**Kick-off: replacement rear wheel rim for farm tractors**

Farmers with row crops wear out and rust through rear rims long before the tractor is finished. Dealers want a bare replacement rim, size DW16 x 30, to which they fit the tyre and the customer's own centre disc. We plan on 3,000 a year.

**It must fit**
- The tyre, to ISO 4251-3:
  - bead seats 766.8 mm in diameter, within 0.4 mm as finished, with a 5 degree taper and at least 36.5 mm wide
  - 406.4 mm between flanges, flanges 28.2 to 29.8 mm high, heel radius 6.4 mm at most
  - a shallow well at least 27 mm deep
  - a deep well at least 41.2 mm deep and 47.8 mm wide, starting within 133.4 mm of one flange
  - a valve hole of 15.7 to 16.1 mm, on a seat at 25 to 35 degrees to the axle
- The dished centre disc: six 5/8 inch square-neck bolts on a 616 mm circle. The fitter has one spanner, on the nut.

**It must do**
- Give at least six track widths with the same disc, using only a jack and hand spanners.
- Carry 23 kN, and 1.5 times that over bumps, without yielding.
- Take 23 kN, 6 kN of side force and 8 kN m of drive torque together without yielding.
- Last 10 million turns at full load.
- Hold the tyre from creeping round at 1.6 bar under full torque. Stand 2.4 bar while the beads seat.
- Work with or without a tube.
- Run true within 2.5 mm at the bead seats.
- Weigh no more than 60 kg, so that two people can lift it.
- Live outdoors in mud and fertiliser. Tractor red.

**Who makes it**
A general sheet-metal and welding shop. It has no rim-profiling line, and its largest stamping press gives 125 tonnes.

## Design

**What the loads ask**

The tyre fixes most of the outside shape. My freedom lies in the wall, the joint to the disc and the way it is all made.

Drive torque of 8 kN m at the 308 mm bolt radius is 26 kN, or 4.3 kN a bolt. Weight is harder on the joint. As a safe upper limit I let the two bolts at axle height carry all of it, 23 / 2 = 11.5 kN each, along the rim's circumference. That force reverses every half turn, so the disc joint is a fatigue problem first.

**Getting six track widths from one disc**

A disc welded into the rim is the stiffest joint, but gives one offset, or two if the wheel is turned round. Flat lugs let the disc bolt to either face, but the faces of a 10 mm lug are only 10 mm apart, too little to matter between crop rows.

I choose six open loops, each a channel 50 mm long that runs parallel to the axle. The bolt lies along the channel and the disc seats on either end. If the loops stood on the rim's middle plane, their ends would lie at 25 mm to each side, and turning the rim would only repeat the same two positions. Centred 56 mm off the middle, the ends lie at 31 and 81 mm. Turning the rim then gives four disc positions, and turning the dish doubles them to eight. For some dish depths two pairs coincide, which still leaves six. Swapping the wheels from side to side turns the rims while the treads keep pointing the right way.

**Where the loops stand**

The deep well has to lie near one flange, so it gives the off-centre position for nothing. It is also the nearest wall to the bolts: its bore radius is 336.4 mm, 28.4 mm outside the bolt circle. From the bore of the shallow well, at 350.9 mm, that arm would be 42.9 mm, half as much again. The flat of the deep well's bore is about 63 mm long, so a 50 mm loop sits wholly on it.

**A bolt that can't turn**

The loop is a top hat in 8 mm strip, with its crown towards the axle. The channel is 18 mm wide, or 17.8 mm painted. A neck of up to 16.3 mm slides in, and a 15.9 mm neck turns about 7 degrees before its corners jam. The fourth side is open, so each leg has two bumps that narrow the channel to 15.5 mm behind the shank. They keep the bolt in the crown. They start 9.5 mm from the ends, clear of the neck, which is 8.7 mm long at most.

**Wall and steel**

Both pieces are S355. The loop is ordered as the cold-forming grade S355MC for its tight bends; the barrel needs the normalised grade S355NC, as the anneals between spinning stages would soften S355MC. I estimate 190 MPa in a loop and 240 MPa in the barrel at 1.5 times the wheel load, which rules out a 235 MPa steel for the barrel. In the loops, where all three loads together may reach 214 MPa, it would leave too little.

The loops are 8 mm thick, with inside bends of 8 mm. In 6 mm strip, with 6 mm bends at the feet, the worst corner would reach about 380 MPa under all three loads, and the stress inside a foot bend would range over up to 450 MPa in each turn. Bending stress falls with thickness squared, so 8 mm strip leaves (6 / 8)² = 0.56 of both: 214 and 253 MPa.

The barrel wall is 5 mm and the barrel weighs about 48 kg. At 7 mm it would weigh 48 x 7 / 5 = 67 kg, over the limit before any loops are added.

**Making the barrel without a rim line**

A rim maker would weld a hoop and roll the profile. This shop can't, so the barrel is spun from a 1.5 m disc over a split mandrel, in three stages with anneals between. About a third of the disc is scrap. Spinning asks for a body of revolution, sloping well walls and easy radii; the tightest inside radius of the profile is 6 mm.

Spinning alone won't hold the bead seats to 0.4 mm, so the barrel is spun a little small and finished cold. Rollers form the lips, and an expander stretches the barrel until the seats gauge. The bare seats are held to -0.55 / +0.15 mm, because paint adds 0.2 mm to the diameter.

**Holding the tyre, and its air**

Plain seats rely on bead grip, which is weakest at low pressure. Each seat therefore gets 750 shallow grooves, 0.6 mm deep and 22 mm long. Full torque is 8 / 0.383 = 20.9 kN at the seats, or 0.2 MPa over the two grooved bands.

The step below the front seat falls at 55 degrees, too steep for the valve. A pad pressed into it lies at 33 degrees and takes a 16 mm hole, midway between two loops. The far side has a matching pad, left unpierced. The valve hole is the only opening in the barrel.

The flange edges turn outwards, away from the tyre, and are rounded.

**Joining loops to barrel**

Fillet welds all round each foot would put beads on the bends, where stress is highest, and on the ends, where the disc seats. Instead each foot has two projection welds, with nuggets of at least 11.2 mm. A 4 mm fillet along the toe shares the shear and stops 3 mm short of each end. The feet lean 5.9 degrees to lie square on the bore at the welds.

The loops are dimpled and cropped in one die, then bent in two more, first the feet and then the crown; 18,000 a year justifies all three. In a single stroke 6 mm strip would take about 100 of the press's 125 tonnes, and 8 mm strip 133, scaling only with thickness. In each of two strokes it takes about 89, even if force grows with thickness squared. The strip comes 50 mm wide, so its rolled edges become the disc seats and no sheared edge crosses a bend.

**Order of work**

1. Drill and chamfer the valve hole, then seat the finished barrel in the fixture by its bead seats, indexed from the valve pad.
2. Hold the loops on six pins against one flat stop. The pins slide outwards to their own stops as the projections collapse.
3. Weld in opposite pairs, then run the toe fillets.
4. Check run-out, bolt positions (0.25 mm) and the plane of the loop ends (0.5 mm).
5. Dip prime, 0.02 mm, which reaches into the channels and under the feet. Then powder coat red, 0.08 mm.

No parts are bought in, only steel, welding wire and coatings. The dealer adds tyre, valve, disc and bolts.

**Check against the brief**

- Tyre contour: met as drawn. The general tolerances are too wide for the flange height, seat width and heel radius, so these are to be gauged. Flanges are 28.6 mm high (28.2 to 29.8) and 406.4 mm apart, with a 6 mm heel radius (at most 6.4). The seats are 37 mm wide (at least 36.5) at 5 degrees. The wells are 27.5 and 42 mm deep (at least 27 and 41.2); the deep one has a floor about 63 mm wide (at least 47.8) and starts about 115 mm from its flange (at most 133.4).
- Seat diameter: 766.45 to 767.15 mm painted (766.4 to 767.2), if the expander holds its limits. Every barrel is taped.
- Valve hole: met, 15.8 to 15.9 mm painted (15.7 to 16.1), at 33 degrees (25 to 35).
- Disc and bolts: met as drawn, with six channels on 2 x (287.2 + 20.8) = 616 mm, 17.8 mm wide painted for necks of up to 16.3 mm. Single spanner: the channel stops the neck by its shape; the legs' strength at full nut torque is to be tested.
- Track widths: to be tested; six to eight if the dish clears the loops, only four if it doesn't, which would miss the brief and call for reshaped loops. Turning the dish also means undoing the nuts at the hub. A dish turned towards the loops must clear their crowns, which reach 20.8 mm inside the bolt circle; this is to be tried on the real disc.
- Mass: met, 51.0 kg plus about 0.4 kg of coating, against 60.
- Run-out: to be tested on each rim; the fixture is set for 2 mm at most.
- 1.5 times the wheel load: to be tested. The estimates of 190 MPa in a loop and 240 MPa in the barrel lie well below 355.
- Weight, side force and torque together: to be tested. If the disc is very stiff, the corner of a foot bend may reach 380 x (6 / 8)² = 214 MPa, against 355. The barrel's stress under all three is still to be worked out.
- 10 million turns: not shown, and the main weakness. The 11.5 kN at the bolt pulls one foot with 11.5 x 26.4 / 69.1 = 4.4 kN. The foot bend begins 7.9 mm from the nuggets' centres, where that is about 65 MPa, and it reverses. Inside the bend I estimate a range of up to 450 x (6 / 8)² = 253 MPa, which only a test can clear for this life. The barrel may now be the weaker part: at full load it sees 240 / 1.5 = 160 MPa, a range of up to 320 MPa if that reverses too. Both ranges exceed what structural fatigue codes such as EN 1993-1-9 allow even unwelded steel at this life, so unless a finer stress analysis or the fatigue test clears them, the foot bends and the wall under them must be thickened. The nuggets aren't shown either: they see a shear range of 58 MPa if the toe fillets take no share, and the foot's pull adds a range of 2 x 4.4 / 2 = 4.4 kN on each, at a notched edge. A radial fatigue test and a static test under all three loads, both on the real disc, must come before release.
- Bead seating at 2.4 bar: to be tested; I estimate 125 MPa.
- Tyre creep, tubeless sealing and fit with a tube: to be tested.
- Weather: to be tested on coated rims.
- 3,000 a year: 12 rims a day over 250 days; cycle times are to be tested. The shop must first say whether it has the spinning lathe, annealing furnace, expander and projection welder, or who will do that work.

Three more points need proof. Projection welding the 8 mm loops to the 5 mm wall needs a heavy welder and peel tests. The spun wall must stay above 4.5 mm, so a first barrel gets sectioned, and its yield strength measured. The disc seats are painted, so the nuts must be tightened again once the coat has settled; a trial must show after how many hours, and that they then hold.

design.py (build123d, millimetres) builds the pieces and their assembly, and ends with product, the parts list, where each made piece names the folder of its shop programs. Its other words: joins: how the copies of a body hold; order: each copy with the way it comes from, and how far; stands: false if it is held, hung or bolted down; mounted: what a wall, door or bench holds; set: formed after fitting; part_of: the larger machine; carries: the load of its use; yearly: how many are made in a year; spec: the ratings, loads, sizes and flows of such a product; tolerances: datums, sizes and fits that matter, by piece.

FILE: design.py
"""Rear tractor wheel rim DW16 x 30: a double-well steel barrel with six welded loop clamps."""
from math import cos, radians, sin, tan

from build123d import *


# Barrel, by its tyre side. Flanges, bead seats, knurl, wells and valve hole: ISO 4251-3, contour DW16 x 30
WALL = 5  # 4.5 at least after forming
SEAT_D = 766.8
WIDTH = 406.4  # between the flanges
FLANGE_H, FLANGE_W = 28.6, 26
CURL_R, HEEL_R = 11, 6  # top and foot of a flange; the standard allows a heel of 6.4 at most
LIP_R = 0.7  # broken edges, for the bead and the fitter's hands
SEAT_W, SEAT_TAPER, TOE_R = 37, 5, 11  # from the flange to where the toe radius begins
KNURLS, KNURL_DEPTH, KNURL_GROOVE = 750, 0.6, 1.6  # V grooves across each seat, 3.2 apart, which key the bead to the rim
KNURL_FROM, KNURL_L = 9.5, 22  # from the flange
LEDGE_DEPTH, WELL_DEPTH = 27.5, 42  # shallow and deep well, under the bead seat
WELL_FROM, WELL_TO = 23, 93  # floor of the deep well, from the middle of the rim
LEDGE_SLOPES, WELL_SLOPES = (55, 72), (35, 60)  # front and back wall of each well, to the axle
SHOULDER_R, FLOOR_R = 13, 8  # top of the deep well's walls; foot of all walls
PAD_AT, PAD_SLOPE = 130, 33  # a valve pad is pressed under each seat: its foot from the middle of the rim, and its angle to the axle
PAD_W, PAD_L, PAD_FLANK, PAD_R = 36, 42, 45, 8  # its ends run out in the wall and the ledge
VALVE_D, VALVE_AT = 16, 16  # the hole, 15.7 to 16.1 when coated, and how far up the front pad it lies
VALVE_BREAK = 0.75  # chamfer that keeps the hole's edges off the rubber

# Loop clamp, for a 5/8 inch square-neck bolt to ASME B18.5
LOOPS = 6
BOLT_CIRCLE = 616  # 24 1/4 inch
LOOP_AT = 56  # from the middle of the rim, midway on the flat of the bore
STRIP, LOOP_SPAN = 8, 90  # 6 strip would be overstressed in the foot bends
LOOP_L = 50  # loop and feet have one width, so that the feet don't stand proud of the disc's two seats
CHANNEL = 18  # the neck, 16.3 at most, passes the coat and can't turn
BOLT_AT = 20.8  # the bolt's axis from the crown: the corners of its neck seat in the bends
CROWN_BEND, FOOT_BEND = 8, 8  # inside, no tighter than the strip is thick
FOOT_LEAN = 5.9  # the feet lie square to the radius at their welds, and the toes stay just off the bore
DIMPLE_D, DIMPLE_H, DIMPLE_PITCH = 6, 1.25, 25  # a pit with a bump behind it; round, and so shallow that a guided punch can be narrower than the strip is thick
LEG_DIMPLE_AT = 27.3  # from the crown: the bumps narrow the channel to 15.5 behind the shank, past the neck, and keep it in the crown
PROJECTION_D, PROJECTION_H, PROJECTION_TAPER = 12, 2.5, 45  # the feet's weld projections: heavy-gauge cones, for 8 on 5 mm
NUGGET_D, NUGGET_H = 11.2, 0.25  # the least nugget that each must give, 5 x the root of the wall
FOOT_PIT = 0.85  # the weld forges each projection back into its pit, and leaves a dimple this deep

# Material, finish and rating
STEEL = "structural steel S355"  # loops: S355MC, the cold-forming grade, which takes these tight bends; barrel: S355NC, which stands the anneals
PRIMER, POWDER = 20, 80  # microns; the primer is an electrocoat dip, which reaches into the channels and under the feet
WHEEL_LOAD, SIDE_LOAD, DRIVE_TORQUE = 23000, 6000, 8000  # N, N, N m
STANDS_AT = 4

SEAT_R = SEAT_D / 2
OUTER_R = SEAT_R + FLANGE_H
OUTER_W = WIDTH + 2 * FLANGE_W
LEDGE_R = SEAT_R - LEDGE_DEPTH
BORE_R = SEAT_R - WELL_DEPTH - WALL
CROWN_R = BOLT_CIRCLE / 2 - BOLT_AT
TAPER, PAD, LEAN = map(radians, (SEAT_TAPER, PAD_SLOPE, FOOT_LEAN))
FRONT, BACK = ENDS = -1, 1


def on_seat(end, reach):
    """The point of a bead seat at that distance from its flange, as (radius, height)."""
    return SEAT_R - reach * tan(TAPER), end * (WIDTH / 2 - reach)


def corners():
    """The corners of the barrel's tyre side, front to back: (radius, height), and the rounding of each."""
    well_r, halves = SEAT_R - WELL_DEPTH, []
    for end, floor, ledge_slope, well_slope in zip(ENDS, (WELL_FROM, WELL_TO), map(radians, LEDGE_SLOPES), map(radians, WELL_SLOPES)):
        toe_r, toe = on_seat(end, SEAT_W + TOE_R * tan((ledge_slope - TAPER) / 2))
        halves.append([
            ((OUTER_R, end * WIDTH / 2), CURL_R),
            ((SEAT_R, end * WIDTH / 2), HEEL_R),
            ((toe_r, toe), TOE_R),
            ((LEDGE_R, toe - end * (toe_r - LEDGE_R) / tan(ledge_slope)), FLOOR_R),
            ((LEDGE_R, floor + end * (LEDGE_R - well_r) / tan(well_slope)), SHOULDER_R),
            ((well_r, floor), FLOOR_R),
        ])
    return dict(halves[0] + halves[1][::-1])


def pad_face(end, depth=0):
    """A valve pad, midway between two loops, at that depth under its tyre side."""
    at = (-LEDGE_R - VALVE_AT * sin(PAD), 0, end * (PAD_AT + VALVE_AT * cos(PAD)))
    return Plane(at, x_dir=(0, 1, 0), z_dir=(-cos(PAD), 0, -end * sin(PAD))).offset(-depth)


def valve_seats():
    """The two mouths of the valve hole: tyre side and hub side, each facing out of the wall."""
    return pad_face(FRONT), pad_face(FRONT, WALL).reverse()


def barrel_side(depth):
    """All that lies within the barrel's tyre side (depth 0) or its hub side (depth WALL)."""
    with BuildLine() as tyre_side:
        FilletPolyline((OUTER_R, -OUTER_W / 2), *corners(), (OUTER_R, OUTER_W / 2), radius=list(corners().values()))
    with BuildPart() as side:
        with BuildSketch(Plane.XZ):
            with BuildLine():
                add(tyre_side.wire().offset_2d(depth, side=Side.LEFT, closed=False) if depth else tyre_side.wire())
                Polyline((OUTER_R - depth, -OUTER_W / 2), (0, -OUTER_W / 2), (0, OUTER_W / 2), (OUTER_R - depth, OUTER_W / 2))
            make_face()
        revolve(axis=Axis.Z)
        for end in ENDS:
            face = pad_face(end, depth)
            with BuildPart() as pad:
                with BuildSketch(face):
                    Rectangle(PAD_W - 2 * depth * tan(radians(PAD_FLANK / 2)), PAD_L)
                extrude(amount=-3 * WALL, taper=-PAD_FLANK)
                long_edges = pad.edges().filter_by(Axis(face.origin, face.y_dir))
                fillet(long_edges.group_by(Axis(face.origin, face.z_dir))[-1], PAD_R - depth)
            fillet(side.edges(Select.NEW), PAD_R)
    return side.part


def knurl_grooves():
    """One groove of each seat's knurl."""
    with BuildPart() as grooves:
        for end in ENDS:
            r, height = on_seat(end, KNURL_FROM)
            with BuildSketch(Plane((r, 0, height), x_dir=(0, end, 0), z_dir=(-sin(TAPER), 0, -end * cos(TAPER)))):
                Polygon((0, -KNURL_DEPTH), (KNURL_GROOVE, KNURL_DEPTH), (-KNURL_GROOVE, KNURL_DEPTH), align=None)
            extrude(amount=KNURL_L)
    return grooves.part


def make_barrel():
    """Sized on an expander after forming; knurl, lips and pads are rolled and pressed in cold."""
    with BuildPart() as barrel:  # spun from one disc, so without the butt weld of a roll-formed hoop
        add(barrel_side(0))
        add(barrel_side(WALL), mode=Mode.SUBTRACT)
        levels = barrel.edges().group_by(Axis.Z)
        fillet(levels[0] + levels[-1], LIP_R)
        with Locations(*valve_seats()):
            CounterSinkHole(VALVE_D / 2, VALVE_D / 2 + VALVE_BREAK, WALL, counter_sink_angle=90)
        with PolarLocations(0, KNURLS, start_angle=180 / KNURLS):
            add(knurl_grooves(), mode=Mode.SUBTRACT)
    return barrel.part


def foot_seat():
    """The underside of a foot, at its two weld nuggets."""
    r = BORE_R - NUGGET_H
    return Plane((r * sin(LEAN), 0, r * cos(LEAN) - CROWN_R), x_dir=(cos(LEAN), 0, -sin(LEAN)), z_dir=(sin(LEAN), 0, cos(LEAN)))


def loop_corners():
    """Half the loop's channel side as (across, height over the crown): middle, shoulder, heel and toe."""
    foot = foot_seat().origin
    heel, toe = [(x, foot.Z - (x - foot.X) * tan(LEAN)) for x in (CHANNEL / 2, LOOP_SPAN / 2)]
    return (0, STRIP), (CHANNEL / 2, STRIP), heel, toe


def make_loop_clamp(welded=True):
    """As it sits in the rim, or as stamped, with its weld projections still standing."""
    leg = Plane((CHANNEL / 2, 0, LEG_DIMPLE_AT), x_dir=(0, 0, 1), z_dir=(-1, 0, 0))
    dimple, projection = (DIMPLE_D, DIMPLE_H, 0), (PROJECTION_D, PROJECTION_H, PROJECTION_TAPER)
    foot_forms = ((NUGGET_D, NUGGET_H, 0), (DIMPLE_D, FOOT_PIT, 0)) if welded else (projection, projection)
    with BuildPart() as loop:
        with BuildSketch(Plane.XZ):
            with BuildLine():
                FilletPolyline(*loop_corners(), radius=[CROWN_BEND, FOOT_BEND + STRIP])
                offset(amount=STRIP, side=Side.RIGHT)
            make_face()
        extrude(amount=LOOP_L / 2, both=True)
        for face, (bump, pit) in ((foot_seat(), foot_forms), (leg, (dimple, dimple))):
            for depth, (d, height, taper), mode in ((0, bump, Mode.ADD), (STRIP, pit, Mode.SUBTRACT)):
                with BuildSketch(face.offset(-depth)):
                    with GridLocations(0, DIMPLE_PITCH, 1, 2):
                        Circle(d / 2)
                extrude(amount=height, taper=taper, mode=mode)
        mirror(about=Plane.YZ)
    return loop.part


rim = Pos(0, 0, OUTER_R) * Rot(-90, 0, 0) * Rot(0, 0, STANDS_AT)
loop_places = [rim * Rot(0, 0, k * 360 / LOOPS) * Pos(0, CROWN_R, LOOP_AT) * Rot(-90, 0, 0) for k in range(LOOPS)]

if __name__ == "__main__":
    loop_clamp = make_loop_clamp()
    assembly = Compound(children=[
        rim * make_barrel(),  # Barrel-1
        *[place * loop_clamp for place in loop_places],  # Loop clamp
    ])

LOOP_NAMES = [f"Loop clamp-{k + 1}" for k in range(LOOPS)]
RED = "#c41e1a paint"
product = {
    "name": "Tractor wheel rim DW16 x 30",
    "yearly": 3000,
    "part_of": "farm tractor",
    "pieces": {
        "Barrel": {"folder": "barrel", "material": STEEL, "finish": RED},
        "Loop clamp": {"folder": "loop_clamp", "material": STEEL, "finish": RED, "set": True},
    },
    # Two projection welds under each foot carry the wheel; a loop's four are made at once. No bead lies on a bend or on the disc's seats.
    # A 4 mm MIG fillet along each toe, not drawn and 3 short of its ends, takes a share of the shear only
    "joins": [[name, "Barrel-1", "weld"] for name in LOOP_NAMES],
    # The weld fixture centres the barrel by its bead seats and holds the loops on six pins, against one flat stop.
    # The pins slide outward to stops of their own as the projections collapse, which leaves
    # each channel within 0.25 of its place on the bolt circle, the end faces in one plane within 0.5, run-out of the seats 2 at most
    "order": [
        {"put": ["Barrel-1"]},
        *[{"put": [LOOP_NAMES[k]], "from": -Plane(loop_places[k]).z_dir, "travel": 60} for k in (0, 3, 1, 4, 2, 5)],
    ],
    "stands": False,
    "mounted": LOOP_NAMES,  # bolted to the centre disc at 240 to 300 N m, and again once the coat has settled
    "carries": [{"on": ["Barrel-1"], "newtons": WHEEL_LOAD, "way": [0, 0, 1]}],  # the ground, through the tyre
    "tolerances": {  # before coating
        "Barrel": {
            "general": "ISO 2768-cL",
            "datums": [[OUTER_R - FLANGE_H / 2, 0, WIDTH / 2], [BORE_R, 0, LOOP_AT]],
            "features": [{"at": [BORE_R, 0, LOOP_AT], "size": [-0.4, 0.4]}, {"at": pad_face(FRONT, WALL / 2).origin, "d": VALVE_D, "size": "H11"}],
            # Both coned seats of every barrel are taped off the expander; coated, they are within 1.2 on the circumference
            "bead_seats": {"d": SEAT_D, "size": [-0.55, 0.15], "taper": [SEAT_TAPER - 1, SEAT_TAPER + 1]},
        },
        "Loop clamp": {
            "general": "ISO 2768-mK",
            "datums": [[0, -LOOP_L / 2, STRIP / 2], [0, 0, STRIP], [CHANNEL / 2, 0, BOLT_AT]],
            "features": [{"at": [0, LOOP_L / 2, STRIP / 2], "place": 0.2}, {"at": [-CHANNEL / 2, 0, BOLT_AT], "place": 0.2}],
        },
    },
    "spec": {
        "size": [2 * OUTER_R, OUTER_W, 2 * OUTER_R],
        "grams": 51000,
        "use": "tractor, outdoor",
        "celsius": [-30, 60],
        # Tyre pressure, 1.6 bar in work and 2.4 to seat the beads, also spreads the flanges and is not listed
        "loads": [
            {"on": "Barrel-1", "newtons": SIDE_LOAD, "way": [0, -1, 0], "at": [0, -WIDTH / 2, FLANGE_H / 2]},
            {"on": "Barrel-1", "newtons": round(DRIVE_TORQUE * 1000 / SEAT_R), "way": [1, 0, 0], "at": [0, (WIDTH - SEAT_W) / 2, FLANGE_H + WALL / 2]},
        ],
    },
}
